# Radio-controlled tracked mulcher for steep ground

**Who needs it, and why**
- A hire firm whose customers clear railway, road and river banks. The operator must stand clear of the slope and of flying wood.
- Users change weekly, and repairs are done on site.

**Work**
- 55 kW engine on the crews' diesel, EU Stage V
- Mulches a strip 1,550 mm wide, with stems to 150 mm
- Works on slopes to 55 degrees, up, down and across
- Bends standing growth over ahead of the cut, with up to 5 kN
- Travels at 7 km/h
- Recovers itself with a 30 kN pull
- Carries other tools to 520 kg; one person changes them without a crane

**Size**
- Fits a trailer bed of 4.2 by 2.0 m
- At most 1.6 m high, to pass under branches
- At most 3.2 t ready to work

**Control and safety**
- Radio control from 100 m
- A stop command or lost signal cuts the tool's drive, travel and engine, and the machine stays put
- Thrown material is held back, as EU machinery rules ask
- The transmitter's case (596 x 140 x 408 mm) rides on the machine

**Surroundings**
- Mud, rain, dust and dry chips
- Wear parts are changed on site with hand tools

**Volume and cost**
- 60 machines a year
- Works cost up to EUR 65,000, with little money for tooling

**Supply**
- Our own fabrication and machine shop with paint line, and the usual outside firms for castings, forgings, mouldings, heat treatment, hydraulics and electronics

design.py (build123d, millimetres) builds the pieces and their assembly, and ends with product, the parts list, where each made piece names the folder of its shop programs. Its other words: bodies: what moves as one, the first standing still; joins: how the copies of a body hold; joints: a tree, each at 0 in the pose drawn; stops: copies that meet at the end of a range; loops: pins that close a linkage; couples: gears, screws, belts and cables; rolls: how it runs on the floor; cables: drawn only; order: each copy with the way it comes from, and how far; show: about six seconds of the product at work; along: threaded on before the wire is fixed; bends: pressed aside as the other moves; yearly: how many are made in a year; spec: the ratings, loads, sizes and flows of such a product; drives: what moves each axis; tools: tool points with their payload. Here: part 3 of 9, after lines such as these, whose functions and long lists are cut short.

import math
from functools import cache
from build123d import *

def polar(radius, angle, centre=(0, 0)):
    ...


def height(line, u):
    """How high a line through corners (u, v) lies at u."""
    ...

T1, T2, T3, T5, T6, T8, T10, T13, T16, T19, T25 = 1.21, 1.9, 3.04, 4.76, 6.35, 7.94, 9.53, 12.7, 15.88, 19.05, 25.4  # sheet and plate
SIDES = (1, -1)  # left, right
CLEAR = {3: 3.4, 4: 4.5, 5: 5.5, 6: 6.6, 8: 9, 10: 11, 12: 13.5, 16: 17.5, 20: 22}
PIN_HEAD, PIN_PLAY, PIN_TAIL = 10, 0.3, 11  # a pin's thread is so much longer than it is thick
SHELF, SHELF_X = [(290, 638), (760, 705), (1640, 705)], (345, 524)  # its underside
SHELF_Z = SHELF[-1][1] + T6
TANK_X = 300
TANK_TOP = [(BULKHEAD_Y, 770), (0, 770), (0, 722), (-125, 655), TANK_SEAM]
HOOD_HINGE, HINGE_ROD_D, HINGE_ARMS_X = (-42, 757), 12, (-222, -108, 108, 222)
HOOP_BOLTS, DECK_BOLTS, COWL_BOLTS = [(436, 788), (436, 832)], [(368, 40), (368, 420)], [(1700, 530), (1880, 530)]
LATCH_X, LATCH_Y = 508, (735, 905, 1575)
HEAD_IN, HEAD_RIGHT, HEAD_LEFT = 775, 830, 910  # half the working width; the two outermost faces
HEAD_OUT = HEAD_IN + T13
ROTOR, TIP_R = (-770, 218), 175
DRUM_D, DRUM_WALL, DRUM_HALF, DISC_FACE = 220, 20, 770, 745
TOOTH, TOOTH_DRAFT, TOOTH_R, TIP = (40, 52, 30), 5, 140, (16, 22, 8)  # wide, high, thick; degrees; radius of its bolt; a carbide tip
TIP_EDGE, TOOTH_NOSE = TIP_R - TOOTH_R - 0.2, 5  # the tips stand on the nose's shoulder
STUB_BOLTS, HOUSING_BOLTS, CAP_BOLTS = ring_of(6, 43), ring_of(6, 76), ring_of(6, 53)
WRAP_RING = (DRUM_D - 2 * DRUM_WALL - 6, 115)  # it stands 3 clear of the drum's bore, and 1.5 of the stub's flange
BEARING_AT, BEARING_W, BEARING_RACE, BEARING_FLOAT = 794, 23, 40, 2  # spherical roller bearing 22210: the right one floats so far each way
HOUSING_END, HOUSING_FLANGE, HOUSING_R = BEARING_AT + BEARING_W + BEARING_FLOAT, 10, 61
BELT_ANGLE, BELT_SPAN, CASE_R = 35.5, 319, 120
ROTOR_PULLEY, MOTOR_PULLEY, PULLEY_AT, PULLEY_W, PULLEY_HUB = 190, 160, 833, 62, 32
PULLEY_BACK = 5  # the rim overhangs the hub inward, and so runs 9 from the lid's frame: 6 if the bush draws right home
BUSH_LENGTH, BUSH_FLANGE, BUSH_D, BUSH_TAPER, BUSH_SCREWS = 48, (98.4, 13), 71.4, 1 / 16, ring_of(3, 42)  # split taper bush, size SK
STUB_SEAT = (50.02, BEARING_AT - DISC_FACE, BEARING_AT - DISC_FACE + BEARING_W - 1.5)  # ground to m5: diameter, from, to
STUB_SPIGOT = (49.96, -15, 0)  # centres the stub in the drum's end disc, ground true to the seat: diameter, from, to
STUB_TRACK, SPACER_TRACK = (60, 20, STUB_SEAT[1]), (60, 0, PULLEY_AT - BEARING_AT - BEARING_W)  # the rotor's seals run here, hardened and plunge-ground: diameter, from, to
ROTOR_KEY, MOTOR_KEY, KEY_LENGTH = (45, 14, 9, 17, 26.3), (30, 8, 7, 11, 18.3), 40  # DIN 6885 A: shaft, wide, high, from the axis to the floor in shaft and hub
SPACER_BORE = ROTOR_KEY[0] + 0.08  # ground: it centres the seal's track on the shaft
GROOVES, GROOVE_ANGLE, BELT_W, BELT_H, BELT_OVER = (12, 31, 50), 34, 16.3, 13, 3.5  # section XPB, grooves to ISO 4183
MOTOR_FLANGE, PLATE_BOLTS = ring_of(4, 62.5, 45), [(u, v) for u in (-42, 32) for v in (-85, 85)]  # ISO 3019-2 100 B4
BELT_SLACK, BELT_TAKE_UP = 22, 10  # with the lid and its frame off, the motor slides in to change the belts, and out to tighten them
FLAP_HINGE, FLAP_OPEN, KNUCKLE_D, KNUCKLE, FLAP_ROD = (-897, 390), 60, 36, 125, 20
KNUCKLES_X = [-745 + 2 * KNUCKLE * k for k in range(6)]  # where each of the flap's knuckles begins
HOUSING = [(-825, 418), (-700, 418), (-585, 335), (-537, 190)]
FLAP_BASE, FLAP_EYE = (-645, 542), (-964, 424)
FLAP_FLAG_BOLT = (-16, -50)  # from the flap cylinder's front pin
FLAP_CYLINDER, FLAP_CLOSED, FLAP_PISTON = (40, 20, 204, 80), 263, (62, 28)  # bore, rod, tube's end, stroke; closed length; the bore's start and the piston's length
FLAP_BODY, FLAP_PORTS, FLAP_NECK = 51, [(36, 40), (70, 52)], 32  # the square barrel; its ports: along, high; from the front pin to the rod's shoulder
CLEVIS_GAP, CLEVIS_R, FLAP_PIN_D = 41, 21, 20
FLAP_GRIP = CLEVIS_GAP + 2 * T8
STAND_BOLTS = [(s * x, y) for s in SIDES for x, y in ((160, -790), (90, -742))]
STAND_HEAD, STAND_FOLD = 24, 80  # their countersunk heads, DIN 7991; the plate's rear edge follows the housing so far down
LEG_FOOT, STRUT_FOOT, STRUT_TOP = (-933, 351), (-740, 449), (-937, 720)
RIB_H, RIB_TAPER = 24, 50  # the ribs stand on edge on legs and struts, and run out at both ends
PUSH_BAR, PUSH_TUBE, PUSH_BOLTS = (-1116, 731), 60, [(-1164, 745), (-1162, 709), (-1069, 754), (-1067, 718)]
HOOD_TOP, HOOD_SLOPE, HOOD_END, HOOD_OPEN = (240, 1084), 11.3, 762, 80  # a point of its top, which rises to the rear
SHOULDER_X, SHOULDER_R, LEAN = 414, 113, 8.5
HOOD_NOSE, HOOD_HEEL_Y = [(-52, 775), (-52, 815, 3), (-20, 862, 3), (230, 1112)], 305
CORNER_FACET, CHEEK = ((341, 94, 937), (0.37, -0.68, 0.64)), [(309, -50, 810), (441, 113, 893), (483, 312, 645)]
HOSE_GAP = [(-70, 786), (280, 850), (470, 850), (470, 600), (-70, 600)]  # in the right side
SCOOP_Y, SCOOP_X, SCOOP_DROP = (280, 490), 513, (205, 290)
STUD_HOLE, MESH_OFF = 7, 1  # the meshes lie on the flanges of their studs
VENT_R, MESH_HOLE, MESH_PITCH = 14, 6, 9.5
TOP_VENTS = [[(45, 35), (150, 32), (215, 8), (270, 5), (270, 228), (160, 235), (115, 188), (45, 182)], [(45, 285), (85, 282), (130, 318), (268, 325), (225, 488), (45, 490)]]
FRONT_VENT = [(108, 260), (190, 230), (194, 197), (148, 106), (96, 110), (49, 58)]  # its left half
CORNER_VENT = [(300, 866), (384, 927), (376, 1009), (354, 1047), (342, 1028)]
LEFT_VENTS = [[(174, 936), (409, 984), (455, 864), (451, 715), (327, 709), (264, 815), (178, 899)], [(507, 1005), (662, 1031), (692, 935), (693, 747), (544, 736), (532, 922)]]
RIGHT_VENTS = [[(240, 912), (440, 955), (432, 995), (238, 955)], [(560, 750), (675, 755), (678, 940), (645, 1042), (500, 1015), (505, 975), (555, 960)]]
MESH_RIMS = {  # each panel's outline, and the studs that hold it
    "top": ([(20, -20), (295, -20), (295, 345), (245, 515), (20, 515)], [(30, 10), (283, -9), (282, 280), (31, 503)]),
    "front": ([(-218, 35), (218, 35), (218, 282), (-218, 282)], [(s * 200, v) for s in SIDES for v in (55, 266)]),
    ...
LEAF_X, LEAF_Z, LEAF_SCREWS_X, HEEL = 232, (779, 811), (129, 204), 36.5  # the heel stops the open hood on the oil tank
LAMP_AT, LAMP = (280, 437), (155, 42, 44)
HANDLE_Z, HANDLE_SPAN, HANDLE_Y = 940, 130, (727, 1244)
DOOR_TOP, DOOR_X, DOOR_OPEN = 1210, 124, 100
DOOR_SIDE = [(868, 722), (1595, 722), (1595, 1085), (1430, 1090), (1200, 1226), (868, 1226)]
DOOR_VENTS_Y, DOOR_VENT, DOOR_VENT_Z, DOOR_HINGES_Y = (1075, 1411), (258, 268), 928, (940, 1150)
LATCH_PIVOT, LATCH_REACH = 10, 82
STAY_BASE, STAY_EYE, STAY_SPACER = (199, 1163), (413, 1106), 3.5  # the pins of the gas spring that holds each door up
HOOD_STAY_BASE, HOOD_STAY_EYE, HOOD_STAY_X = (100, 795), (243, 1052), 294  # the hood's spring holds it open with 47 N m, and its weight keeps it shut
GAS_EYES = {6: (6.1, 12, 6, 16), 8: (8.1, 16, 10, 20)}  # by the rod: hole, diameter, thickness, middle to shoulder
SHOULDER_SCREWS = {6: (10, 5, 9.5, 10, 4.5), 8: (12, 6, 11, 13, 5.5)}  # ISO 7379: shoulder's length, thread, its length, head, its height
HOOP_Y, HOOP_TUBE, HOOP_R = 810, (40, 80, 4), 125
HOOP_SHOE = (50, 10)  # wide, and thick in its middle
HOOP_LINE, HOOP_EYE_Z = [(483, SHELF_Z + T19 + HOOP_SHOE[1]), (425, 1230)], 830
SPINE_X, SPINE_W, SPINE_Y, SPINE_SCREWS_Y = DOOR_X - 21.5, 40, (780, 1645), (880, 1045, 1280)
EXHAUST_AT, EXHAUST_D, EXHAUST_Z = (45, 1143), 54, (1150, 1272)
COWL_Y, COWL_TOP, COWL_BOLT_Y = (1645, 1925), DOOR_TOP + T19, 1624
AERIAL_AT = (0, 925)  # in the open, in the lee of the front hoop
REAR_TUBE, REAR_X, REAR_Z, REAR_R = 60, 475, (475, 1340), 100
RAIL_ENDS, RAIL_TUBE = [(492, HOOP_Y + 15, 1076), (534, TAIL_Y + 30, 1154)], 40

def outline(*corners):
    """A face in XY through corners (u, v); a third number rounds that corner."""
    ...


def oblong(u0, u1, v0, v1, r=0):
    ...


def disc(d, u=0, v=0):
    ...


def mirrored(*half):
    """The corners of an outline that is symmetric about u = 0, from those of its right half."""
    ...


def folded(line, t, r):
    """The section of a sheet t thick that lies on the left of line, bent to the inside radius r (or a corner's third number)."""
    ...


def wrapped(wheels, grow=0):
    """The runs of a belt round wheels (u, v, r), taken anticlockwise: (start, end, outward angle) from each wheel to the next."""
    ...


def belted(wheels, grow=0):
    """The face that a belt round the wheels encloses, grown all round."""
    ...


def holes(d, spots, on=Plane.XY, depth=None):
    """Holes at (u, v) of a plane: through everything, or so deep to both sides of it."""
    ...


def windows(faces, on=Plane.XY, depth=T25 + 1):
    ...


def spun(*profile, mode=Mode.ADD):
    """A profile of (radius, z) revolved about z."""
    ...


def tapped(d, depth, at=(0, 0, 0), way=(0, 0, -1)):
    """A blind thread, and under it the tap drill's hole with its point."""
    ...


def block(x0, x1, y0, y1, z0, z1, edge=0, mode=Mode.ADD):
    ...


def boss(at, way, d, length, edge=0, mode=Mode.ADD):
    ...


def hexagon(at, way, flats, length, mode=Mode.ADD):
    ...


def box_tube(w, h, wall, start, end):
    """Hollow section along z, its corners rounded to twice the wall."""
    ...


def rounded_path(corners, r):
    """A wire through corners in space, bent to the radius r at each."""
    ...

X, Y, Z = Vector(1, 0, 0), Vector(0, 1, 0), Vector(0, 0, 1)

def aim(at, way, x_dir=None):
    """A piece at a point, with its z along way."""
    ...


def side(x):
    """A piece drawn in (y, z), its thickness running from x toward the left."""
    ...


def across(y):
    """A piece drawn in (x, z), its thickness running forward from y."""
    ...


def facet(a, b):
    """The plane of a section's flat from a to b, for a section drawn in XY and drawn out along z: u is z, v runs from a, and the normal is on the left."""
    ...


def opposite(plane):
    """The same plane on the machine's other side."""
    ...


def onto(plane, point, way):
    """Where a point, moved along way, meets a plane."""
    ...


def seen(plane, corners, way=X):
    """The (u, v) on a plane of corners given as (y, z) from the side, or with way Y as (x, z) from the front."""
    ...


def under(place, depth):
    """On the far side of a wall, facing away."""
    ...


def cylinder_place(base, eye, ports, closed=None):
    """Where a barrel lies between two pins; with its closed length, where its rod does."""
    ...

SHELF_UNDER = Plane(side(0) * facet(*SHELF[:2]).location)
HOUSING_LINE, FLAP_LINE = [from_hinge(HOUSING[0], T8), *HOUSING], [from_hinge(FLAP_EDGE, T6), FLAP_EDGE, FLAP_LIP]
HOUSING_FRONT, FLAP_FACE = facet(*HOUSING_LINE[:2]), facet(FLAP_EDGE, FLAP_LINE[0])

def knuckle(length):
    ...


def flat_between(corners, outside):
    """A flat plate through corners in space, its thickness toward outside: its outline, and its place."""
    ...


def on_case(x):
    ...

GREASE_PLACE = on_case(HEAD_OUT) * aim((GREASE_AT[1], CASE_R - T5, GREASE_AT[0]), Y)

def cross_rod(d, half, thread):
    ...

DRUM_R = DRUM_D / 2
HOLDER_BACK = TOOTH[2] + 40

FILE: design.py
@cache
def make_rotor_disc():
    r = DRUM_R - DRUM_WALL - 0.2
    with BuildPart() as end:  # its bore centres the stub shaft
        spun((26, 0), (r - 1, 0), (r, -1), (r, 1 - T25), (r - 1, -T25), (25, -T25), (25, -1))
        holes(12, STUB_BOLTS)
    return end.part


@cache
def make_tool_holder():
    ledge, slope = TOOTH_R - TOOTH[1] / 2 - 0.3, math.tan(math.radians(TOOTH_DRAFT))
    with BuildPart() as holder:  # its ledge keeps the tooth from turning on its bolt
        extrude(outline((-6, 80), (-6, ledge + 6 * slope), (-TOOTH[2], ledge + TOOTH[2] * slope), (-TOOTH[2], 166, 3), (-HOLDER_BACK, 158, 6), (-HOLDER_BACK, 118, 3), (-100, 60, 0), (-90, 50)).cut(disc(DRUM_D + 0.2)), T25 / 2, both=True)
        holes(CLEAR[12], [(0, TOOTH_R)], Plane(origin=(0, 0, 0), x_dir=-Z, z_dir=X))
    return holder.part


@cache
def make_depth_limiter():
    with BuildPart() as limiter:  # a ramp ahead of the tooth
        with BuildSketch():
            with BuildLine():
                ThreePointArc(polar(155, 68), polar(143, 15), polar(120, -40))
                Line(polar(120, -40), polar(DRUM_R + 0.1, -42))
                ThreePointArc(polar(DRUM_R + 0.1, -42), polar(DRUM_R + 0.1, 15), polar(DRUM_R + 0.1, 62))
                Line(polar(DRUM_R + 0.1, 62), polar(155, 68))
            make_face()
        extrude(amount=T13 / 2, both=True)
    return limiter.part


def tooth_forging():
    """It is widest at the tips' seat, where the dies part, and backs the tips to their top; behind, it falls away inside their circle."""
    (wide, high, thick), slope = TOOTH, math.tan(math.radians(TOOTH_DRAFT))
    insets = [(z, abs(z - thick) * slope) for z in (0, thick, thick + TOOTH_NOSE)]
    loft([Pos(0, 0, z) * oblong(less - wide / 2, wide / 2 - less, less - high / 2, TIP_EDGE - 3.8 - less, 3) for z, less in insets], ruled=True)


@cache
def make_tooth():
    with BuildPart() as tooth:
        tooth_forging()
        block(-TOOTH[0], TOOTH[0], TIP_EDGE - TIP[1], TOOTH[1], TOOTH[2], TOOTH[2] + TOOTH_NOSE, mode=Mode.SUBTRACT)  # the tips' seat
        tapped(12, 18, (0, 0, 0), Z)
    return tooth.part


@cache
def make_carbide_tip():
    wide, high, thick = TIP
    with BuildPart() as tip:  # its edge is ground to a wedge
        extrude(Plane.YZ * outline((-high, 0), (-4, 0), (0, thick), (-high, thick / 2)), wide / 2, both=True)
    return tip.part


@cache
def make_wrap_ring():
    """It reaches 20 into the drum's end: twine and soil find a labyrinth that stands still, and not the shaft. It goes in loose in the drum, and the housing's bolts draw it against the side plate."""
    with BuildPart() as ring:
        extrude(disc(WRAP_RING[0]).cut(disc(WRAP_RING[1])), T25)
        holes(12, HOUSING_BOLTS)
    return ring.part


def stub_shaft(*end):
    """z runs outward from the drum's end disc"""
    (d, seat, seat_end), (track, flange, _), (spigot, nose, _) = STUB_SEAT, STUB_TRACK, STUB_SPIGOT
    spun((0, nose), (24, nose), (spigot / 2, nose + 1), (spigot / 2, 0), (56, 0), (56, flange - 1), (55, flange), (track / 2, flange), (track / 2, seat - 1), (track / 2 - 1, seat), (d / 2, seat), (d / 2, seat_end), (24, seat_end + 1), *end)
    holes(CLEAR[12], STUB_BOLTS)


def key_outline(key):
    return oblong(-KEY_LENGTH / 2, KEY_LENGTH / 2, -key[1] / 2, key[1] / 2, key[1] / 2)


def key_seat(key, z):
    return aim((key[3], 0, z), X, Z)


def keyway(key, z):
    extrude(key_seat(key, z) * key_outline(key), key[2], mode=Mode.SUBTRACT)


KEY_AT = PULLEY_AT + BUSH_LENGTH / 2 - DISC_FACE
GREASE_PORT = aim((0, HOUSING_R, BEARING_AT + BEARING_W / 2 - HEAD_OUT), Y)


@cache
def make_drive_stub():
    shoulder, end = BEARING_AT + BEARING_W - 0.5 - DISC_FACE, PULLEY_AT + BUSH_LENGTH - 1 - DISC_FACE
    with BuildPart() as stub:
        stub_shaft((22.49, shoulder), (22.49, end - 1), (21.5, end), (0, end))
        tapped(16, 28, (0, 0, end))
        keyway(ROTOR_KEY, KEY_AT)
    return stub.part


@cache
def make_idle_stub():
    with BuildPart() as stub:
        stub_shaft((0, BEARING_AT + BEARING_W - 0.5 - DISC_FACE))
    return stub.part


@cache
def make_key(key):
    with BuildPart() as part:
        extrude(key_outline(key), key[2])
    return part.part


@cache
def make_bearing_housing():
    seat, end, flange, r = BEARING_AT - BEARING_FLOAT - HEAD_OUT, HOUSING_END - HEAD_OUT, HOUSING_FLANGE, HOUSING_R
    with BuildPart() as housing:  # seats H7 for the bearing and H8 for a seal 60 x 80 x 8
        spun((40.5, -5), (58, -5), (58.7, -4), (58.7, 0), (91, 0), (91, flange - 1), (90, flange), (r, flange), (r, end - 1), (r - 1, end), (45.5, end), (45.01, end - 0.5), (45.01, seat), (40, seat), (40, -4.5))
        holes(CLEAR[12], HOUSING_BOLTS)
        boss(GREASE_PORT.position, -Y, 6, 20, mode=Mode.SUBTRACT)  # opens into the groove of the bearing's outer ring
        for u, v in CAP_BOLTS:
            tapped(6, 14, (u, v, end))
    return housing.part


@cache
def make_rotor_bearing_outer():
    with BuildPart() as ring:
        spun((BEARING_RACE - 2.2, 0), (45, 0), (45, BEARING_W), (BEARING_RACE - 2.2, BEARING_W), (BEARING_RACE + 0.1, BEARING_W / 2))
    return ring.part

@cache
def make_rotor_bearing_inner():
    with BuildPart() as ring:  # with its two rows of rollers as one ring
        half = [(25, 0), (31, 0), (31, 1.5), (BEARING_RACE - 2, 1.5)]
        spun(*half, (BEARING_RACE, BEARING_W / 2), *[(r, BEARING_W - z) for r, z in half[::-1]])
    return ring.part


@cache
def make_bearing_cap():
    with BuildPart() as cap:
        extrude(disc(2 * HOUSING_R), T5)
        holes(CLEAR[6], CAP_BOLTS)
    return cap.part


@cache
def make_seal_cover():
    with BuildPart() as cover:  # holds the located bearing's outer ring
        spun((40, -BEARING_FLOAT), (44.5, -BEARING_FLOAT), (44.95, 0.5 - BEARING_FLOAT), (44.95, 0), (HOUSING_R, 0), (HOUSING_R, 7), (HOUSING_R - 1, 8), (40.5, 8), (40, 7.5))
        holes(CLEAR[6], CAP_BOLTS)
    return cover.part


@cache
def make_line_fitting():
    with BuildPart() as fitting:
        spun((0, -5), (3, -5), (3, 0), (4, 0), (4, 12), (0, 12))
        hexagon((0, 0, 0), Z, 10, 5)
    return fitting.part


@cache
def make_pulley_spacer():
    (d, _, length), bore = SPACER_TRACK, SPACER_BORE
    with BuildPart() as spacer:  # the outer seal runs on it
        spun((bore / 2, 0), (d / 2 - 1, 0), (d / 2, 1), (d / 2, length - 1), (d / 2 - 1, length), (bore / 2, length))
    return spacer.part


def on_taper(z):
    """The radius of a bush's cone, and of a pulley's bore, so far from the small end."""
    return (BUSH_D - BUSH_TAPER * (BUSH_LENGTH - BUSH_FLANGE[1] - z)) / 2


@cache
def make_taper_bush(key):
    (bore, key_w, _, _, key_to), flange, neck = key, BUSH_FLANGE[0] / 2, BUSH_LENGTH - BUSH_FLANGE[1]
    with BuildPart() as bush:  # three screws draw it into the pulley, and it closes on shaft and key
        spun((bore / 2, 0), (on_taper(0), 0), (on_taper(neck), neck), (flange, neck), (flange, BUSH_LENGTH), (bore / 2, BUSH_LENGTH))
        block(0, key_to, -key_w / 2, key_w / 2, 0, BUSH_LENGTH, mode=Mode.SUBTRACT)
        block(-flange, 0, -1, 1, 0, BUSH_LENGTH, mode=Mode.SUBTRACT)
        holes(CLEAR[8], BUSH_SCREWS)
    return bush.part


def pulley(d):
    r, half, deep = d / 2 + BELT_OVER, BELT_W / 2, 17.5
    root = half - deep * math.tan(math.radians(GROOVE_ANGLE / 2))
    back, front, rim = -PULLEY_BACK, PULLEY_W - PULLEY_BACK, r - 26
    grooves = [(u, back + v) for z in GROOVES for u, v in ((r, z - half), (r - deep, z - root), (r - deep, z + root), (r, z + half))]
    spun((on_taper(0), 0), (rim, 0), (rim, back), (r, back), *grooves, (r, front), (rim, front), (rim, PULLEY_HUB), (on_taper(PULLEY_HUB), PULLEY_HUB))
    for u, v in BUSH_SCREWS:
        tapped(8, 18, (u, v, PULLEY_HUB))


@cache
def make_rotor_pulley():
    with BuildPart() as wheel:
        pulley(ROTOR_PULLEY)
    return wheel.part


@cache
def make_motor_pulley():
    with BuildPart() as wheel:
        pulley(MOTOR_PULLEY)
    return wheel.part


@cache
def make_shaft_washer():
    with BuildPart() as washer:
        extrude(disc(64), T6)
        holes(CLEAR[16], [(0, 0)])
    return washer.part


@cache
def make_v_belt():
    wheels = [(0, 0, ROTOR_PULLEY / 2), (BELT_SPAN, 0, MOTOR_PULLEY / 2)]
    start, end, a = wrapped(wheels)[0]
    half, low = BELT_W / 2, BELT_W / 2 - BELT_H * math.tan(math.radians(GROOVE_ANGLE / 2))
    with BuildPart() as belt:
        section = Plane(origin=(start + end) / 2, x_dir=(math.cos(a), math.sin(a), 0), z_dir=end - start) * outline((BELT_OVER, -half), (BELT_OVER, half), (BELT_OVER - BELT_H, low), (BELT_OVER - BELT_H, -low))
        sweep(section, belted(wheels).outer_wire())
    return belt.part


MOTOR_SEAT = HEAD_IN - T13
PORT_BLOCK, PORT_FACE = (-210, -128, 64), 50  # from and to along the shaft, half its width; its ports' face from the axis
MOTOR_PORTS = [aim((u, PORT_FACE, -171), Y, Z) for u in (-30, 30)]
PORT_FLANGE, PORT_SCREWS, PORT_SEAT = (71, 58, 16), [(s * 25.4, k * 11.9) for s in SIDES for k in SIDES], 45  # ISO 6162-2 DN19: long, wide, thick; its screws; the top of its nipple M30 x 2
MOTOR_DRAIN, DRAIN_END = aim((0, PORT_FACE, -58), Y), 30  # the case drain's port, and how far its hose end stands out


@cache
def make_motor_plate():
    with BuildPart() as plate:
        extrude(outline((-72, -108, 25), (72, -108, 25), (102, -30, 10), (102, 30, 10), (72, 108, 25), (-72, 108, 25)), T13)
        holes(100.3, [(0, 0)])
        holes(10, MOTOR_FLANGE)
        r = CLEAR[12] / 2
        windows([oblong(u - BELT_TAKE_UP - r, u + BELT_SLACK + r, v - r, v + r, r) for u, v in PLATE_BOLTS])
        tapped(6, 29, (102, 0, T13 / 2), -X)
    return plate.part


@cache
def make_rotor_motor():
    """z runs along the shaft from the flange's seat."""
    nose, (rear, front, half) = PULLEY_AT - MOTOR_SEAT - 8, PORT_BLOCK
    with BuildPart() as motor:
        extrude(oblong(-60, 60, -60, 60, 14), -18)
        spun((0, front), (49, front), (49, front + 14), (46, -96), (46, -30), (43, -24), (43, -16), (50, -16), (50, 9), (40, 9), (40, nose), (0, nose))
        extrude(Pos(0, 0, rear) * outline(*mirrored((half, PORT_FACE, 4), (half, 0, 20), (30, -48, 20))), front - rear)  # port block
        block(-42, 42, -24, 24, rear - 26, rear + 5, 4)  # flushing valve, with a plug at each end of its spool
        for s in SIDES:
            hexagon((s * 42, 0, rear - 13), X * s, 19, 9)
        for angle in (BELT_ANGLE + 10, 180):  # the spare drain ports and their plugs
            way = Vector(*polar(1, angle))
            boss(way * 30 - Z * 58, way, 32, 19, 1)
            boss(way * 48 - Z * 58, way, 26, 6, 1)
            hexagon(way * 54 - Z * 58, -way, 10, 6, Mode.SUBTRACT)
        boss(MOTOR_DRAIN.position, -Y, 34, 20)
        boss(MOTOR_DRAIN.position, -Y, 22, 16, mode=Mode.SUBTRACT)
        holes(CLEAR[10], MOTOR_FLANGE, Plane.XY.offset(-9), 10)
        boss((0, 0, -60), Z, 35.1, 60 + nose, mode=Mode.SUBTRACT)
        for at in MOTOR_PORTS:
            holes(19, [(0, 0)], Plane(at), 20)
            holes(10, PORT_SCREWS, Plane(at), 18)
    return motor.part


@cache
def make_port_flange():
    long, wide, thick = PORT_FLANGE
    with BuildPart() as flange:  # its O-ring lies in its face
        extrude(outline(*mirrored((14, -wide / 2, 20), (long / 2, -20, 9), (long / 2, 20, 9), (14, wide / 2, 20))), thick)
        spun((0, thick), (16, thick), (16, PORT_SEAT - 16), (15, PORT_SEAT - 15), (15, PORT_SEAT), (0, PORT_SEAT))
        holes(19, [(0, 0)])
        holes(10.5, PORT_SCREWS)
    return flange.part


@cache
def make_rotor_motor_shaft():
    seat = PULLEY_AT - MOTOR_SEAT
    with BuildPart() as shaft:
        spun((0, -59.8), (17.5, -59.8), (17.5, seat), (14.99, seat), (14.99, seat + BUSH_LENGTH - 1), (0, seat + BUSH_LENGTH - 1))
        keyway(MOTOR_KEY, seat + BUSH_LENGTH / 2)
        boss((0, 0, seat + BUSH_LENGTH), -Z, 10, 26, mode=Mode.SUBTRACT)
    return shaft.part


def at_motor(x):
    return on_case(x) * Pos(BELT_SPAN, 0, 0)


def at_rotor(x, spots=((0, 0),), ends=SIDES):
    return [aim((s * x, *ROTOR), X * s, Y) * Pos(u, v) for s in ends for u, v in spots]


LEFT, RIGHT = (1,), (-1,)
PULLEYS = [at_rotor(PULLEY_AT)[0], at_motor(PULLEY_AT)]
BEARING_HOUSINGS = [aim((s * HEAD_OUT, *ROTOR), X * s, Y * s) for s in SIDES]  # grease ports up
LINE_FITTINGS = [under(GREASE_PLACE, 0), BEARING_HOUSINGS[0] * GREASE_PORT]


# ==== Head: flap and push bar
FLAP_HALF, FLAP_LENGTH = HEAD_IN - 1.5 - T6, math.dist(*FLAP_LINE[:2])
CLEVIS_AT, CLEVIS_BOLTS = FLAP_LENGTH - 72, [(52, -4), (-52, -4), (0, 22)]
CLEVIS_PLACE = side(0) * FLAP_FACE.location * Pos(0, CLEVIS_AT, 0)


@cache
def make_flap_skin():
    gaps = [(-HEAD_IN, KNUCKLES_X[0]), *[(x + KNUCKLE, x + 2 * KNUCKLE) for x in KNUCKLES_X[:-1]], (KNUCKLES_X[-1] + KNUCKLE, HEAD_IN)]
    with BuildPart() as skin:
        extrude(folded(FLAP_LINE, T6, 14), FLAP_HALF, both=True)
        windows([oblong(a - 1, b + 1, FLAP_LENGTH - 2, FLAP_LENGTH + 5) for a, b in gaps], FLAP_FACE, T8)
        holes(CLEAR[12], [(u, CLEVIS_AT + v) for u, v in CLEVIS_BOLTS], FLAP_FACE, T8)
    return skin.part


@cache
def make_flap_cheek():
    with BuildPart() as cheek:
        extrude(outline((-918, 388), (-1078, 284, 12), (-1034, 200, 4), (-1005, 218, 10), (-985, 300, 40), (-906, 368)), T6)
    return cheek.part


@cache
def make_flap_knuckle():
    with BuildPart() as tube:
        knuckle(KNUCKLE)
        boss((0, 0, KNUCKLE / 2), Y, 6, KNUCKLE_D, mode=Mode.SUBTRACT)
    return tube.part


@cache
def make_flap_rod():
    with BuildPart() as rod:
        cross_rod(FLAP_ROD, HEAD_OUT, 12)
    return rod.part


@cache
def make_clevis_plate():
    with BuildPart() as plate:
        extrude(oblong(-70, 70, -48, 48, 5), T6)
        holes(CLEAR[12], CLEVIS_BOLTS)
    return plate.part


@cache
def make_clevis_lug():
    y, z = FLAP_EYE
    toe, heel = [tuple((FLAP_FACE.location * Pos(0, CLEVIS_AT + v, T6)).position)[:2] for v in (-42, 30)]
    with BuildPart() as lug:
        extrude(belted([(*toe, 0), (*heel, 0), (y, z, CLEVIS_R)]), T8)
        holes(FLAP_PIN_D + PIN_PLAY, [FLAP_EYE])
        holes(8, [(y + FLAP_FLAG_BOLT[0], z + FLAP_FLAG_BOLT[1])])
    return lug.part


@cache
def make_flap_pin():
    r, end = FLAP_PIN_D / 2, -FLAP_GRIP - 3
    with BuildPart() as part:  # its head is welded into a flag
        spun((0, end), (r - 1, end), (r, end + 1), (r, 0), (15, 0), (15, T6 + 4), (14, T6 + 5), (0, T6 + 5))
    return part.part


FLAP_BARREL = cylinder_place((0, *FLAP_BASE), (0, *FLAP_EYE), Z)
FLAP_ROD_PLACE = cylinder_place((0, *FLAP_BASE), (0, *FLAP_EYE), Z, FLAP_CLOSED)
FLAP_FLAGS = [aim((-FLAP_GRIP / 2, *FLAP_EYE), -X, (0, *FLAP_FLAG_BOLT)), FLAP_BARREL * aim((0, -FLAP_GRIP / 2, 0), -Y, X)]
BARREL_FLAG_BOLT = Vector(math.hypot(*FLAP_FLAG_BOLT), -FLAP_GRIP / 2, 0)
STAND_SLOPE = facet(*HOUSING[1:3])


@cache
def make_stand_plate():
    front, level = -822, Plane(origin=(0, HOUSING[0][1], 0), x_dir=Z, z_dir=Y)
    with BuildPart() as plate:
        extrude(folded([(front, HOUSING[0][1]), HOUSING[1], tuple(STAND_SLOPE.from_local_coords((0, STAND_FOLD)))[:2]], T13, 20 + T8), 212, both=True)
        extrude(level * oblong(-212, 212, front, 0, 28), 100, both=True, mode=Mode.INTERSECT)
        holes(CLEAR[12], STAND_BOLTS, level, T19)
    return plate.part


@cache
def make_stand_lug():
    foot, r, below = HOUSING[0][1] + T13, CLEVIS_R, FLAP_BODY / 2 + 6
    slope = [tuple(STAND_SLOPE.from_local_coords((0, v, T13)))[:2] for v in (0, STAND_FOLD - 5)]
    knee = height([at[::-1] for at in slope], foot)
    top = [(*tuple((FLAP_BARREL * Pos(x, 0, z)).position)[1:], round_) for x, z, round_ in ((-r - 2, -10, 20), (-r - 2, r, r), (r, r, r), (r, -below, 5), (170, -below, 6))]  # its head lies in the barrel's fork
    with BuildPart() as lug:
        extrude(outline((-805, foot), (knee, foot, 20 + T8 + T13), slope[1], *top), T19 / 2, both=True)
        holes(FLAP_PIN_D + PIN_PLAY, [FLAP_BASE])
    return lug.part


@cache
def make_flap_barrel():
    """Its rear pin lies along y at the origin, its rod points to +x and its two ports to +z."""
    (bore, rod, end, stroke), (start, piston), half = FLAP_CYLINDER, FLAP_PISTON, FLAP_BODY / 2
    throat, (rear, front) = CLEVIS_R + 5, FLAP_PORTS
    with BuildPart() as barrel:
        block(throat, end, -half, half, -half, half, 3)
        extrude(Plane.XZ * outline((-half, -half, half), (70, -half), (70, half), (-half, half, half)), FLAP_GRIP / 2, both=True)  # the fork
        block(throat, front[0] + 14, -20, 20, 0, rear[1], 2)  # the lock and shock valves
        boss((front[0], 0, front[1]), -Z, 20, 14)
        block(-2 * half, throat, -T19 / 2 - 0.5, T19 / 2 + 0.5, -2 * half, 2 * half, mode=Mode.SUBTRACT)
        holes(FLAP_PIN_D + 0.1, [(0, 0)], Plane.XZ)
        boss(BARREL_FLAG_BOLT, Y, 8, 14, mode=Mode.SUBTRACT)
        for x, z in FLAP_PORTS:
            boss((x, 0, z), -Z, 12, 10, mode=Mode.SUBTRACT)
        boss((start, 0, 0), X, bore, stroke + piston, mode=Mode.SUBTRACT)
        boss((start, 0, 0), X, rod + 0.1, end, mode=Mode.SUBTRACT)
    return barrel.part


@cache
def make_flap_piston_rod():
    (bore, rod, _, _), (start, piston) = FLAP_CYLINDER, FLAP_PISTON
    with BuildPart() as part:  # drawn closed
        boss((start, 0, 0), X, bore - 0.1, piston)
        boss((start, 0, 0), X, rod, FLAP_CLOSED - FLAP_NECK - start)
    return part.part


@cache
def make_flap_rod_eye():
    wide = CLEVIS_GAP - 1
    with BuildPart() as eye:
        boss((0, -wide / 2, 0), Y, 34, wide, 1)
        boss((0, 0, 0), -X, 25, FLAP_NECK, 1)
        holes(FLAP_PIN_D + 0.1, [(0, 0)], Plane.XZ)
    return eye.part


FLAP_KNUCKLES = [Pos(0, *FLAP_HINGE) * side(x) * Rot(0, 0, 50) for x in KNUCKLES_X]


STRUT_LENGTH, LEG_RIB = math.dist(STRUT_FOOT, STRUT_TOP), [(-946, 380), (-1114, 750)]
STRUT_RIB = (42, STRUT_LENGTH - 40)  # from and to, from the strut's foot


@cache
def make_push_bracket():
    with BuildPart() as bracket:
        extrude(outline((-1242, 752, 10), (-1236, 684, 10), (-1140, 690, 60), (-942, 316, 22), (-900, 342, 22), (-992, 570, 90), (-985, 632, 40), (-903, 716, 20), (-925, 748, 20), (-1062, 776, 40)), T10)
        windows([outline((-1042, 742, 8), (-1042, 712, 15), (-1006, 634, 8), (-950, 708, 10), (-966, 726, 8))])
        holes(CLEAR[12], [LEG_FOOT, STRUT_TOP, *PUSH_BOLTS])
    return bracket.part


def rib(start, end):
    """It stands on y = 0."""
    extrude(outline((start, 0), (end, 0), (end, 4), (end - RIB_TAPER, RIB_H, 30), (start + RIB_TAPER, RIB_H, 30), (start, 4)), T8 / 2, both=True)


@cache
def make_leg_rib():
    with BuildPart() as part:
        rib(0, math.dist(*LEG_RIB))
    return part.part


@cache
def make_push_strut():
    with BuildPart() as strut:
        extrude(oblong(-23, STRUT_LENGTH + 23, -23, 23, 23), T10)
        holes(CLEAR[12], [(0, 0), (STRUT_LENGTH, 0)])
    return strut.part


@cache
def make_strut_rib():
    with BuildPart() as part:
        rib(*STRUT_RIB)
    return part.part


@cache
def make_strut_spacer():
    with BuildPart() as spacer:
        extrude(disc(36), T13)
        holes(CLEAR[12], [(0, 0)])
    return spacer.part


@cache
def make_push_tube():
    with BuildPart() as tube:
        box_tube(PUSH_TUBE, PUSH_TUBE, 5, T10 - HEAD_OUT, HEAD_OUT - T10)
    return tube.part


@cache
def make_push_flange():
    with BuildPart() as flange:
        extrude(outline((-1184, 758, 12), (-1180, 689, 12), (-1047, 696, 12), (-1051, 774, 12)), T10)
        holes(CLEAR[12], PUSH_BOLTS)
    return flange.part


def along(a, b):
    return Pos(a) * Rot(0, 0, math.degrees(math.atan2(b[1] - a[1], b[0] - a[0])))


def on_edge(x, a, b):
    """A rib on each side, standing outward on the face at x, from a toward b."""
    return [side(s * x) * along(a, b) * Rot(90 * s, 0, 0) for s in SIDES]


# ==== Hood
SLOPE = Vector(0, *polar(1, HOOD_SLOPE))
HOOD_SECTION = Plane(origin=(0, *HOOD_TOP), x_dir=X, z_dir=-SLOPE)
HOOD_ROOF = Plane(origin=(0, *HOOD_TOP), x_dir=X, z_dir=X.cross(SLOPE))
HOOD_FACE = Plane(origin=(0, *HOOD_NOSE[2][:2]), x_dir=X, z_dir=(0, -1, 1))
HOOD_CORNER = Plane(origin=CORNER_FACET[0], z_dir=CORNER_FACET[1])
HOOD_CHEEK = flat_between(CHEEK, X)[1]
LEFT_FLANK = Plane(origin=(SHOULDER_X, *HOOD_TOP), x_dir=SLOPE, z_dir=HOOD_SECTION.from_local_coords(polar(1, LEAN)) - HOOD_SECTION.origin)
RIGHT_FLANK = opposite(LEFT_FLANK)
DOOR_FLANK = Plane(origin=(SHOULDER_X, 0, DOOR_TOP), x_dir=Y, z_dir=X.rotate(Axis.Y, -LEAN))
SHELF_SLOPE = SHELF_UNDER.offset(T6)
VENTS = {
    "top": (HOOD_ROOF, TOP_VENTS, *MESH_RIMS["top"]),
    "front": (HOOD_FACE, [mirrored(*FRONT_VENT)], *MESH_RIMS["front"]),
    "corner": (HOOD_CORNER, [seen(HOOD_CORNER, CORNER_VENT, Y)], *[seen(HOOD_CORNER, corners, Y) for corners in MESH_RIMS["corner"]]),
    "left": (LEFT_FLANK, [seen(LEFT_FLANK, vent) for vent in LEFT_VENTS], *[seen(LEFT_FLANK, corners) for corners in MESH_RIMS["left"]]),
    "right": (RIGHT_FLANK, [seen(RIGHT_FLANK, vent) for vent in RIGHT_VENTS], *[seen(RIGHT_FLANK, corners) for corners in MESH_RIMS["right"]]),
}


def flank_x(drop):
    return SHOULDER_X + drop * math.tan(math.radians(LEAN))


def on_shelf(y):
    return y, onto(SHELF_SLOPE, (0, y, 0), Z).Z + 0.33


@cache
def hood_room():
    """The space under the hood: its sheets lie on this solid's faces."""
    with BuildPart() as room:
        extrude(HOOD_SECTION * outline(*mirrored((flank_x(600), -600), (SHOULDER_X, 0, SHOULDER_R))), 700, both=True)
        extrude(Plane.YZ * outline(*HOOD_NOSE, (HOOD_END, 1300), on_shelf(HOOD_END), on_shelf(HOOD_HEEL_Y)), 600, both=True, mode=Mode.INTERSECT)
        for plane in (HOOD_CORNER, HOOD_CHEEK):
            split(bisect_by=plane, keep=Keep.BOTTOM)
            split(bisect_by=opposite(plane), keep=Keep.BOTTOM)
    return room.part


def skin_on(room, axis, facing):
    """A bent sheet on those faces of a room that run along axis and face the given way."""
    add(Solid.thicken(Shell([f for f in room.faces() if abs(f.normal_at().dot(axis)) < 1e-5 and facing(f.normal_at())]), T2))


def face_on(room, plane):
    return plane.to_local_coords(max(room.faces(), key=lambda f: f.normal_at().dot(plane.z_dir)))


def vent_faces(key, flip=1):
    return [outline(*[(flip * u, v, VENT_R) for u, v in vent]) for vent in VENTS[key][1]]


def latch_frames(y, flank, shelf):
    """A latch's anchor on the shelf, its handle, which leans as the wall does, and its keeper on the wall."""
    foot = shelf.from_local_coords((LATCH_X, y))
    axis = shelf.z_dir.cross(flank.z_dir).normalized()
    pivot, stem = foot + shelf.z_dir * LATCH_PIVOT, flank.z_dir.cross(axis)
    keeper = Plane(origin=onto(flank.offset(T2), pivot + stem * LATCH_REACH, flank.z_dir), x_dir=stem, z_dir=flank.z_dir)
    return Plane(foot, axis.cross(shelf.z_dir), shelf.z_dir), Plane(pivot, flank.z_dir, stem), keeper


LATCHES = [latch_frames(LATCH_Y[0] - SHELF[0][0], LEFT_FLANK, SHELF_SLOPE), *[latch_frames(y, DOOR_FLANK, Plane.XY.offset(SHELF_Z)) for y in LATCH_Y[1:]]]
HANDLES = [Plane(origin=onto(flank.offset(T2), (0, y, HANDLE_Z), X), x_dir=onto(flank, Z, X) - onto(flank, (0, 0, 0), X), z_dir=flank.z_dir) for flank, y in zip((LEFT_FLANK, DOOR_FLANK), HANDLE_Y)]


def both_sides(*planes):
    return [p.location for p in planes] + [opposite(p).location for p in planes]


def fitting_holes(handle, keepers, places):
    for place in places(handle):
        holes(CLEAR[6], [(0, 0), (HANDLE_SPAN, 0)], Plane(place), T5)
    for place in places(*keepers):
        holes(CLEAR[6], [(0, 0)], Plane(place), T5)


@cache
def make_hood_skin():
    with BuildPart() as skin:
        skin_on(hood_room(), SLOPE, lambda n: n.Z > 0)
        windows(vent_faces("top") + vent_faces("top", -1), HOOD_ROOF, T5)
        windows(vent_faces("left"), LEFT_FLANK, T5)
        windows(vent_faces("right") + [outline(*seen(RIGHT_FLANK, HOSE_GAP))], RIGHT_FLANK, T5)
        holes(CLEAR[8], [(s * LAMP_AT[0], LAMP_AT[1]) for s in SIDES], HOOD_ROOF, T5)
        fitting_holes(HANDLES[0], [LATCHES[0][2]], both_sides)
    return skin.part


LEAF_SCREWS = [(s * x, sum(LEAF_Z) / 2) for s in SIDES for x in LEAF_SCREWS_X]


@cache
def make_hood_front():
    with BuildPart() as front:
        skin_on(hood_room(), X, lambda n: n.Y < -0.6)
        windows(vent_faces("front"), HOOD_FACE, T5)
        holes(CLEAR[8], LEAF_SCREWS, Plane(across(HOOD_NOSE[0][0])), T5)
    return front.part


@cache
def make_hood_corner():
    with BuildPart() as corner:
        extrude(face_on(hood_room(), HOOD_CORNER), T2, dir=Z)
        windows(vent_faces("corner"))
    return corner.part


@cache
def make_left_hood_cheek():
    with BuildPart() as cheek:
        extrude(face_on(hood_room(), HOOD_CHEEK), T2, dir=Z)
    return cheek.part


@cache
def make_right_hood_cheek():
    with BuildPart() as cheek:
        extrude(face_on(hood_room(), opposite(HOOD_CHEEK)), T2, dir=Z)
        windows([outline(*seen(opposite(HOOD_CHEEK), HOSE_GAP))])
    return cheek.part


@cache
def scoop_room():
    top, knee = SCOOP_DROP
    wall = T2 / math.cos(math.radians(LEAN))
    with BuildPart() as room:
        extrude(HOOD_SECTION * outline((-flank_x(top) - wall, -top), (-SCOOP_X, -knee, 60), (-SCOOP_X, -520), (-flank_x(520) - wall, -520)), 700, both=True)
        extrude(Plane.YZ * outline((SCOOP_Y[0], 1000), (SCOOP_Y[1], 1000), on_shelf(SCOOP_Y[1]), on_shelf(SCOOP_Y[0] + 20), (SCOOP_Y[0], 680)), 600, both=True, mode=Mode.INTERSECT)
    return room.part


@cache
def make_hose_scoop():
    with BuildPart() as scoop:
        skin_on(scoop_room(), SLOPE, lambda n: n.X < -0.1)
    return scoop.part


SCOOP_END = Plane(origin=(0, SCOOP_Y[1], 0), x_dir=X, z_dir=Y)


@cache
def make_scoop_end():
    with BuildPart() as end:
        extrude(face_on(scoop_room(), SCOOP_END), T2, dir=Z)
    return end.part


def covers(corners, u, v):
    return sum((a[1] > v) != (b[1] > v) and u < a[0] + (b[0] - a[0]) * (v - a[1]) / (b[1] - a[1]) for a, b in zip(corners, corners[1:] + corners[:1])) % 2


def mesh_holes(vents, studs):
    """The middles of the perforation, on a square grid, wherever a vent lets it be seen."""
    us, vs = ([c[k] for vent in vents for c in vent] for k in (0, 1))
    grid = [(i * MESH_PITCH, j * MESH_PITCH) for j in range(int(min(vs) // MESH_PITCH), int(max(vs) // MESH_PITCH) + 1) for i in range(int(min(us) // MESH_PITCH), int(max(us) // MESH_PITCH) + 1)]
    return [at for at in grid if any(covers(vent, *at) for vent in vents) and all(math.dist(at, stud) > 13 for stud in studs)]


def mesh(vents, rim, studs):
    square = oblong(-MESH_HOLE / 2, MESH_HOLE / 2, -MESH_HOLE / 2, MESH_HOLE / 2).outer_wire()
    extrude(Face(outline(*rim).outer_wire(), [square.moved(Pos(at)) for at in mesh_holes(vents, studs)] + [disc(STUD_HOLE, *at).outer_wire() for at in studs]).moved(Pos(0, 0, -MESH_OFF)), T1, dir=-Z, clean=False)


@cache
def make_top_mesh():
    with BuildPart() as panel:
        mesh(*VENTS["top"][1:])
    return panel.part


@cache
def make_front_mesh():
    with BuildPart() as panel:
        mesh(*VENTS["front"][1:])
    return panel.part


@cache
def make_corner_mesh():
    with BuildPart() as panel:
        mesh(*VENTS["corner"][1:])
    return panel.part


@cache
def make_left_mesh():
    with BuildPart() as panel:
        mesh(*VENTS["left"][1:])
    return panel.part


@cache
def make_right_mesh():
    with BuildPart() as panel:
        mesh(*VENTS["right"][1:])
    return panel.part


@cache
def make_weld_stud():
    with BuildPart() as pin_:
        spun((0, 0), (8, 0), (8, MESH_OFF), (3, MESH_OFF), (3, 11.5), (2.5, 12), (0, 12))
    return pin_.part


def mesh_studs(depth):
    """Where each stud of the hood stands, facing inward."""
    spots = [(key, Plane(plane.from_local_coords(at), plane.x_dir, plane.z_dir)) for key, (plane, _, _, studs) in VENTS.items() for at in studs]
    return [under(place, depth) for key, spot in spots for place in (both_sides(spot) if key in ("top", "corner") else [spot.location])]


@cache
def make_hinge_leaf():
    with BuildPart() as leaf:
        extrude(oblong(-LEAF_X, LEAF_X, *LEAF_Z, 4), T8)
        holes(8, LEAF_SCREWS)
    return leaf.part


@cache
def make_hinge_arm():
    back, top = HOOD_NOSE[0][0] + T8 - HOOD_HINGE[0], LEAF_Z[1] - HOOD_HINGE[1]
    heel = polar(HEEL, -10 - HOOD_OPEN)
    with BuildPart() as arm:
        with BuildSketch():
            add(outline((back, top), (10, top, 4), (18, 20, 20), (16, -8, 10), (heel[0] + 6, heel[1]), (heel[0] - 6, heel[1]), (-6, -16, 3), (-16, -12, 8), (-16, 13, 6), (back, 15, 2)))
            add(disc(12, *heel))
        extrude(amount=T10 / 2, both=True)
        holes(HINGE_ROD_D + 0.3, [(0, 0)])
    return arm.part


@cache
def make_hinge_rod():
    with BuildPart() as rod:
        cross_rod(HINGE_ROD_D, TANK_X, 6)
    return rod.part


@cache
def make_hood_stay_lug():
    (y, z), foot = HOOD_STAY_BASE, TANK_TOP[0][1]
    with BuildPart() as lug:  # on the oil tank, beside its left wall
        extrude(outline((y - 35, foot), (y + 35, foot), (y + 10, z + 12, 12), (y - 10, z + 12, 12)), T13)
        holes(6, [HOOD_STAY_BASE])
    return lug.part


@cache
def make_hood_rib():
    y, z = HOOD_STAY_EYE
    front, rear = [(u, onto(HOOD_ROOF, (0, u, 0), Z).Z) for u in (y - 28, y + 330)]
    with BuildPart() as rib:  # it spreads the gas spring's push along the roof
        extrude(outline(front, rear, (rear[0], rear[1] - 12, 5), (y + 8, z - 13, 13), (y - 13, z - 13, 13)), T5)
        holes(CLEAR[6], [HOOD_STAY_EYE])
    return rib.part


HOOD_STAY_OFF = SHOULDER_SCREWS[8][0] / 2  # from the spring's middle to the lug and to the rib
HOOD_STAY_PINS = [aim((HOOD_STAY_X - HOOD_STAY_OFF, *HOOD_STAY_BASE), X), aim((HOOD_STAY_X + HOOD_STAY_OFF, *HOOD_STAY_EYE), -X)]


def hood_stay_place(length=None):
    return cylinder_place((HOOD_STAY_X, *HOOD_STAY_EYE), (HOOD_STAY_X, *HOOD_STAY_BASE), X, length)


@cache
def make_handle():
    path = rounded_path([(0, 0, 0), (0, 0, 36), (HANDLE_SPAN, 0, 36), (HANDLE_SPAN, 0, 0)], 12)
    with BuildPart() as handle:
        sweep(disc(12), path)
        holes(6, [(0, 0), (HANDLE_SPAN, 0)], depth=12)
    return handle.part


@cache
def make_latch_anchor():
    with BuildPart() as anchor:
        extrude(Plane.XZ * outline((-8, 0), (8, 0), (8, LATCH_PIVOT + 8, 8), (-8, LATCH_PIVOT + 8, 8)), 13, both=True)
        block(-9, 9, -7, 7, 2.5, 20, mode=Mode.SUBTRACT)
        boss((0, -8, LATCH_PIVOT), Y, 5, 16)
        boss((0, 0, 0), -Z, 6, 7)
    return anchor.part


@cache
def make_latch_handle():
    seat = LATCH_REACH + 8
    with BuildPart() as handle:
        spun((0, 4), (5.5, 4), (5.5, 24), (8, 27), (5.5, 30), (5.5, 34), (8, 37), (5.5, 40), (5.5, seat), (10, seat), (10, seat + 10, 6), (5.5, seat + 11), (5.5, seat + 32), (0, seat + 32))
        boss((0, -6.8, 0), Y, 14, 13.6)
        boss((0, -25, seat + 32), Y, 13, 50, 3)
        boss((0, -7, 0), Y, 5.2, 14, mode=Mode.SUBTRACT)
    return handle.part


@cache
def make_latch_keeper():
    with BuildPart() as keeper:
        block(-8, 8, -12, 12, 0, 36, 1.5)
        block(-9, 9, -6, 6, 6, 37, mode=Mode.SUBTRACT)
        boss((0, 0, 0), -Z, 6, 10)
    return keeper.part


@cache
def make_lamp():
    wide, deep, high = LAMP
    body = Pos(0, 0, 18 + high / 2) * Rot(-HOOD_SLOPE, 0, 0)
    with BuildPart() as lamp:
        extrude(body * (Plane.XZ * oblong(-wide / 2, wide / 2, -high / 2, high / 2, 7)), deep / 2, both=True)
        block(-24, 24, -12, 12, 0, 22, 2)
        boss((0, 0, 0), -Z, 8, 14)
        extrude(body * (Plane.XZ.offset(deep / 2) * oblong(9 - wide / 2, wide / 2 - 9, 7 - high / 2, high / 2 - 7, 4)), 4, both=True, mode=Mode.SUBTRACT)
    return lamp.part


@cache
def make_lamp_lens():
    wide, deep, high = LAMP
    with BuildPart() as lens:  # six reflectors behind the glass
        extrude(oblong(9 - wide / 2, wide / 2 - 9, 7 - high / 2, high / 2 - 7, 4), -4)
        with GridLocations(22, 0, 6, 1), Locations((0, 0, -3)):
            Cone(4, 10, 3, align=(Align.CENTER, Align.CENTER, Align.MIN), mode=Mode.SUBTRACT)
    return lens.part

LAMPS = [HOOD_ROOF.location * Pos(s * LAMP_AT[0], LAMP_AT[1], T2) for s in SIDES]


def handle_bolts(handle):
    return [under(place * Pos(u, 0, 0), T2) for place in both_sides(handle) for u in (0, HANDLE_SPAN)]


# ==== Doors
DOOR_HINGE = (DOOR_X - 1.5, DOOR_TOP + T2 + 7)
DOOR_VENT_PLANES = [Plane(origin=onto(DOOR_FLANK, (0, y, DOOR_VENT_Z), X), x_dir=Y, z_dir=DOOR_FLANK.z_dir) for y in DOOR_VENTS_Y]
DOOR_MESH = tuple(corners for grow in (0, 20, 9) for corners in [[(s * (DOOR_VENT[0] / 2 + grow), k * (DOOR_VENT[1] / 2 + grow)) for s, k in ((1, 1), (-1, 1), (-1, -1), (1, -1))]])
HINGE_SCREWS = [(u, s * 20) for u in (-20, 20) for s in SIDES]


@cache
def make_left_door():
    low = DOOR_TOP - 600
    with BuildPart() as room:
        extrude(Plane.XZ * outline((DOOR_X, low), (flank_x(600), low), (SHOULDER_X, DOOR_TOP, SHOULDER_R), (DOOR_X, DOOR_TOP)), 2000, dir=Y)
        extrude(Plane.YZ * outline(*DOOR_SIDE), 600, both=True, mode=Mode.INTERSECT)
    with BuildPart() as door:
        skin_on(room.part, Y, lambda n: n.Z > 0.01)
        for plane, r in zip(DOOR_VENT_PLANES, (30, 65)):
            windows([outline(*[(*corner, r if k == 0 else 30) for k, corner in enumerate(DOOR_MESH[0])])], plane, T5)
        holes(CLEAR[6], [(DOOR_HINGE[0] + u, y + v) for y in DOOR_HINGES_Y for u, v in HINGE_SCREWS[2:]], Plane.XY.offset(DOOR_TOP), T5)
        fitting_holes(HANDLES[1], [latch[2] for latch in LATCHES[1:]], lambda *planes: [p.location for p in planes])
    return door.part


@cache
def make_right_door():
    with BuildPart() as door:
        add(make_left_door().mirror(Plane.YZ))
    return door.part


@cache
def make_door_mesh():
    with BuildPart() as panel:
        mesh([DOOR_MESH[0]], *DOOR_MESH[1:])
    return panel.part


@cache
def make_door_sill():
    with BuildPart() as sill:  # the shut door bears on it
        extrude(oblong(LATCH_Y[1] + 20, LATCH_Y[2] - 20, SHELF_Z, SHELF_Z + 28), T5)
    return sill.part


@cache
def make_door_rib():
    (x, z), deep = STAY_EYE, 22
    foot = DOOR_TOP - z + 12
    with BuildPart() as rib:  # stiffens the door under each hinge
        extrude(outline((DOOR_X + 3, DOOR_TOP), (SHOULDER_X, DOOR_TOP, SHOULDER_R), (flank_x(foot + 60), DOOR_TOP - foot - 60), (x - 13, DOOR_TOP - foot - 60), (x - 13, DOOR_TOP - deep, 70), (DOOR_X + 3, DOOR_TOP - deep, 8)), T5 / 2, both=True)
        split(bisect_by=Plane.XZ.offset(foot - DOOR_TOP), keep=Keep.BOTTOM)
        holes(CLEAR[5], [STAY_EYE])
    return rib.part


@cache
def make_stay_hanger():
    (x, z), top = STAY_BASE, DOOR_TOP - T19
    with BuildPart() as hanger:
        extrude(outline((SPINE_X - 18, top), (SPINE_X + 22, top), (x + 10, z + 8, 9), (x + 10, z - 10, 9), (SPINE_X - 4, top - 32, 14)), T10)
        holes(5, [STAY_BASE])
    return hanger.part


def stay_eye(x, way, hole, d, thick, end):
    with BuildPart() as eye:  # a flat eye at x, its neck pointing along way
        Cylinder(d / 2, thick)
        with Locations((way * (end - 3) / 2, 0, 0)):
            Box(end - 3, 0.8 * d, thick)
        with Locations(Location((way * (end - 1.5), 0, 0), (0, 90, 0))):
            Cylinder(0.45 * d, 3)  # the round shoulder
        Cylinder(hole / 2, thick, mode=Mode.SUBTRACT)
    return eye.part.moved(Location((x, 0, 0)))


@cache
def make_stay_tube(spring):
    _, _, rod, d, body = spring
    end = GAS_EYES[rod][3]
    with BuildPart() as tube:
        with Locations(Location((end, 0, 0), (0, 90, 0))):
            Cylinder(d / 2, body, align=(Align.CENTER, Align.CENTER, Align.MIN))
        fillet(tube.faces().sort_by(Axis.X)[0].edges(), 0.2 * d)
        fillet(tube.faces().sort_by(Axis.X)[-1].edges(), 0.1 * d)
        with Locations(Location((end + body - 0.6 * d, 0, 0), (0, 90, 0))):
            Torus(d / 2 + 0.6, 1.2, mode=Mode.SUBTRACT)  # the groove rolled in to hold the rod's guide
        with Locations(Location((end + body, 0, 0), (0, 90, 0))):
            Cylinder(rod / 2 + 0.1, body - 6, align=(Align.CENTER, Align.CENTER, Align.MAX), mode=Mode.SUBTRACT)
        add(stay_eye(0, 1, *GAS_EYES[rod]))
    return tube.part


@cache
def make_stay_rod(spring):
    length, stroke, d, _, _ = spring
    end = GAS_EYES[d][3]
    with BuildPart() as rod:
        with Locations(Location((length - end, 0, 0), (0, 90, 0))):
            Cylinder(d / 2, length - 2 * end - 8 - stroke, align=(Align.CENTER, Align.CENTER, Align.MAX))  # its inner end stops short of the tube's end when pushed in
        add(stay_eye(length, -1, *GAS_EYES[d]))
    return rod.part


@cache
def make_shoulder_screw(d):
    shoulder, m, length, head, high = SHOULDER_SCREWS[d]
    r, top = d / 2 - 0.01, shoulder + high
    with BuildPart() as screw:  # its shoulder ends at z = 0
        spun((0, -length), (m / 2, -length), (m / 2, 0), (r, 0), (r, shoulder), (head / 2, shoulder), (head / 2, top), (0, top))
        hexagon((0, 0, top), -Z, d / 2, high - 2, Mode.SUBTRACT)
    return screw.part


@cache
def make_fixed_hinge_leaf():
    with BuildPart() as leaf:
        block(-30, 0, -32, 32, -7, -4)
        boss((0, -32, 0), Y, 13, 64)
        block(-7.2, 8, -14.2, 14.2, -8, 8, mode=Mode.SUBTRACT)
        boss((0, -15, 0), Y, 6, 30)
        holes(CLEAR[6], HINGE_SCREWS[:2])
    return leaf.part


@cache
def make_moving_hinge_leaf():
    with BuildPart() as leaf:
        block(7.5, 30, -32, 32, -7, -4)
        block(1.5, 8, -14, 14, -7, -4)
        boss((0, -14, 0), Y, 13, 28)
        boss((0, -14, 0), Y, 6.05, 28, mode=Mode.SUBTRACT)
        holes(CLEAR[6], HINGE_SCREWS[2:])
    return leaf.part


DOOR_HINGES = both_sides(*[Plane(origin=(DOOR_HINGE[0], y, DOOR_HINGE[1]), x_dir=X, z_dir=Z) for y in DOOR_HINGES_Y])
RIB_FACE = DOOR_HINGES_Y[0] + T5 / 2
STAY_Y, HANGER_FACE = RIB_FACE + STAY_SPACER + 3.25, RIB_FACE + 10


def stay_pins(at, y, way):
    return [aim((s * at[0], y, at[1]), Y * way) for s in SIDES]


def stay_places(length=None):
    return [cylinder_place((s * STAY_BASE[0], STAY_Y, STAY_BASE[1]), (s * STAY_EYE[0], STAY_Y, STAY_EYE[1]), Y, length) for s in SIDES]


DOOR_STUDS = [place * Pos(at) for place in both_sides(*DOOR_VENT_PLANES) for at in DOOR_MESH[2]]


# ==== Hoops, spine and cowl
HOOP_PATH = [(x, 0, z) for x, z in [*HOOP_LINE, *[(-x, z) for x, z in HOOP_LINE[::-1]]]]
REAR_PATH = [(s * REAR_X, 0, z) for s in SIDES for z in REAR_Z[::s]]


def hoop(corners, w, h, wall, r):
    path = rounded_path(corners, r)
    section = oblong(-w / 2, w / 2, -h / 2, h / 2, 2 * wall).cut(oblong(wall - w / 2, w / 2 - wall, wall - h / 2, h / 2 - wall, wall))
    heading = (Vector(corners[1]) - Vector(corners[0])).normalized()
    sweep(Plane(origin=corners[0], x_dir=Y.cross(heading), z_dir=heading) * section, path)


@cache
def make_front_hoop():
    with BuildPart() as tube:
        hoop(HOOP_PATH, *HOOP_TUBE, HOOP_R)
        holes(16.5, [(RAIL_ENDS[0][1] - HOOP_Y, RAIL_ENDS[0][2])], Plane.YZ)
        holes(25, [(0, HOOP_EYE_Z)], Plane.YZ)
    return tube.part


@cache
def make_hoop_foot():
    with BuildPart() as foot:
        extrude(oblong(415, 518, HOOP_Y - 45, HOOP_Y + 45, 5), T19)
        holes(CLEAR[16], HOOP_BOLTS)
    return foot.part


@cache
def make_hoop_shoe():
    (wide, thick), lean = HOOP_SHOE, Vector(HOOP_PATH[1]) - Vector(HOOP_PATH[0])
    with BuildPart() as shoe:  # sawn to the leg's lean, so that the tube's whole end stands on it and is welded all round
        block(-wide / 2, wide / 2, -HOOP_TUBE[1] / 2, HOOP_TUBE[1] / 2, 0, 2 * thick)
        split(bisect_by=Plane((0, 0, thick), z_dir=lean), keep=Keep.BOTTOM)
    return shoe.part


@cache
def make_hoop_gusset():
    x, z = HOOP_LINE[0][0], SHELF_Z + T19
    with BuildPart() as gusset:
        extrude(outline((x - 26, z), (x + 16, z), (x + 6, z + 70, 5), (x - 22, z + 70, 5)), T5)
    return gusset.part


def rail_stud(seat, shank):
    """z runs outward from the middle of the rod end's ball."""
    spun((0, -seat - shank), (7.5, -seat - shank), (8.2, 0.7 - seat - shank), (8.2, -seat), (13, -seat), (13, -10.6), (7.98, -10.6), (7.98, 20.5), (6.5, 22), (0, 22))
    boss((0, -9, 14.8), Y, 6.2, 18, mode=Mode.SUBTRACT)


@cache
def make_front_rail_stud():
    with BuildPart() as part:
        rail_stud(27, 47)
    return part.part


@cache
def make_rear_rail_stud():
    with BuildPart() as part:
        rail_stud(RAIL_ENDS[1][0] - REAR_X - REAR_TUBE / 2, REAR_TUBE + 1)
    return part.part


SPINE_SPOTS = [*SPINE_SCREWS_Y, *[y + v for y in DOOR_HINGES_Y for _, v in HINGE_SCREWS[:2]]]


@cache
def make_spine_beam():
    with BuildPart() as beam:
        extrude(oblong(-SPINE_W / 2, SPINE_W / 2, *SPINE_Y, 4), T19)
        holes(6, [(0, y) for y in SPINE_SPOTS])
        holes(10, [(0, COWL_BOLT_Y)])
    return beam.part


@cache
def make_spine_pad():
    with BuildPart() as pad:
        extrude(disc(34), T19)
        holes(CLEAR[10] + 3, [(0, 0)])
    return pad.part


@cache
def make_spine_cover():
    with BuildPart() as cover:
        extrude(oblong(3 - DOOR_X, DOOR_X - 3, HOOP_Y + 48, 1300, 6), T2)
        holes(CLEAR[6] + 0.4, [(s * SPINE_X, y) for s in SIDES for y in SPINE_SPOTS])
        holes(EXHAUST_D + 22, [EXHAUST_AT])
        holes(12.5, [AERIAL_AT])
    return cover.part
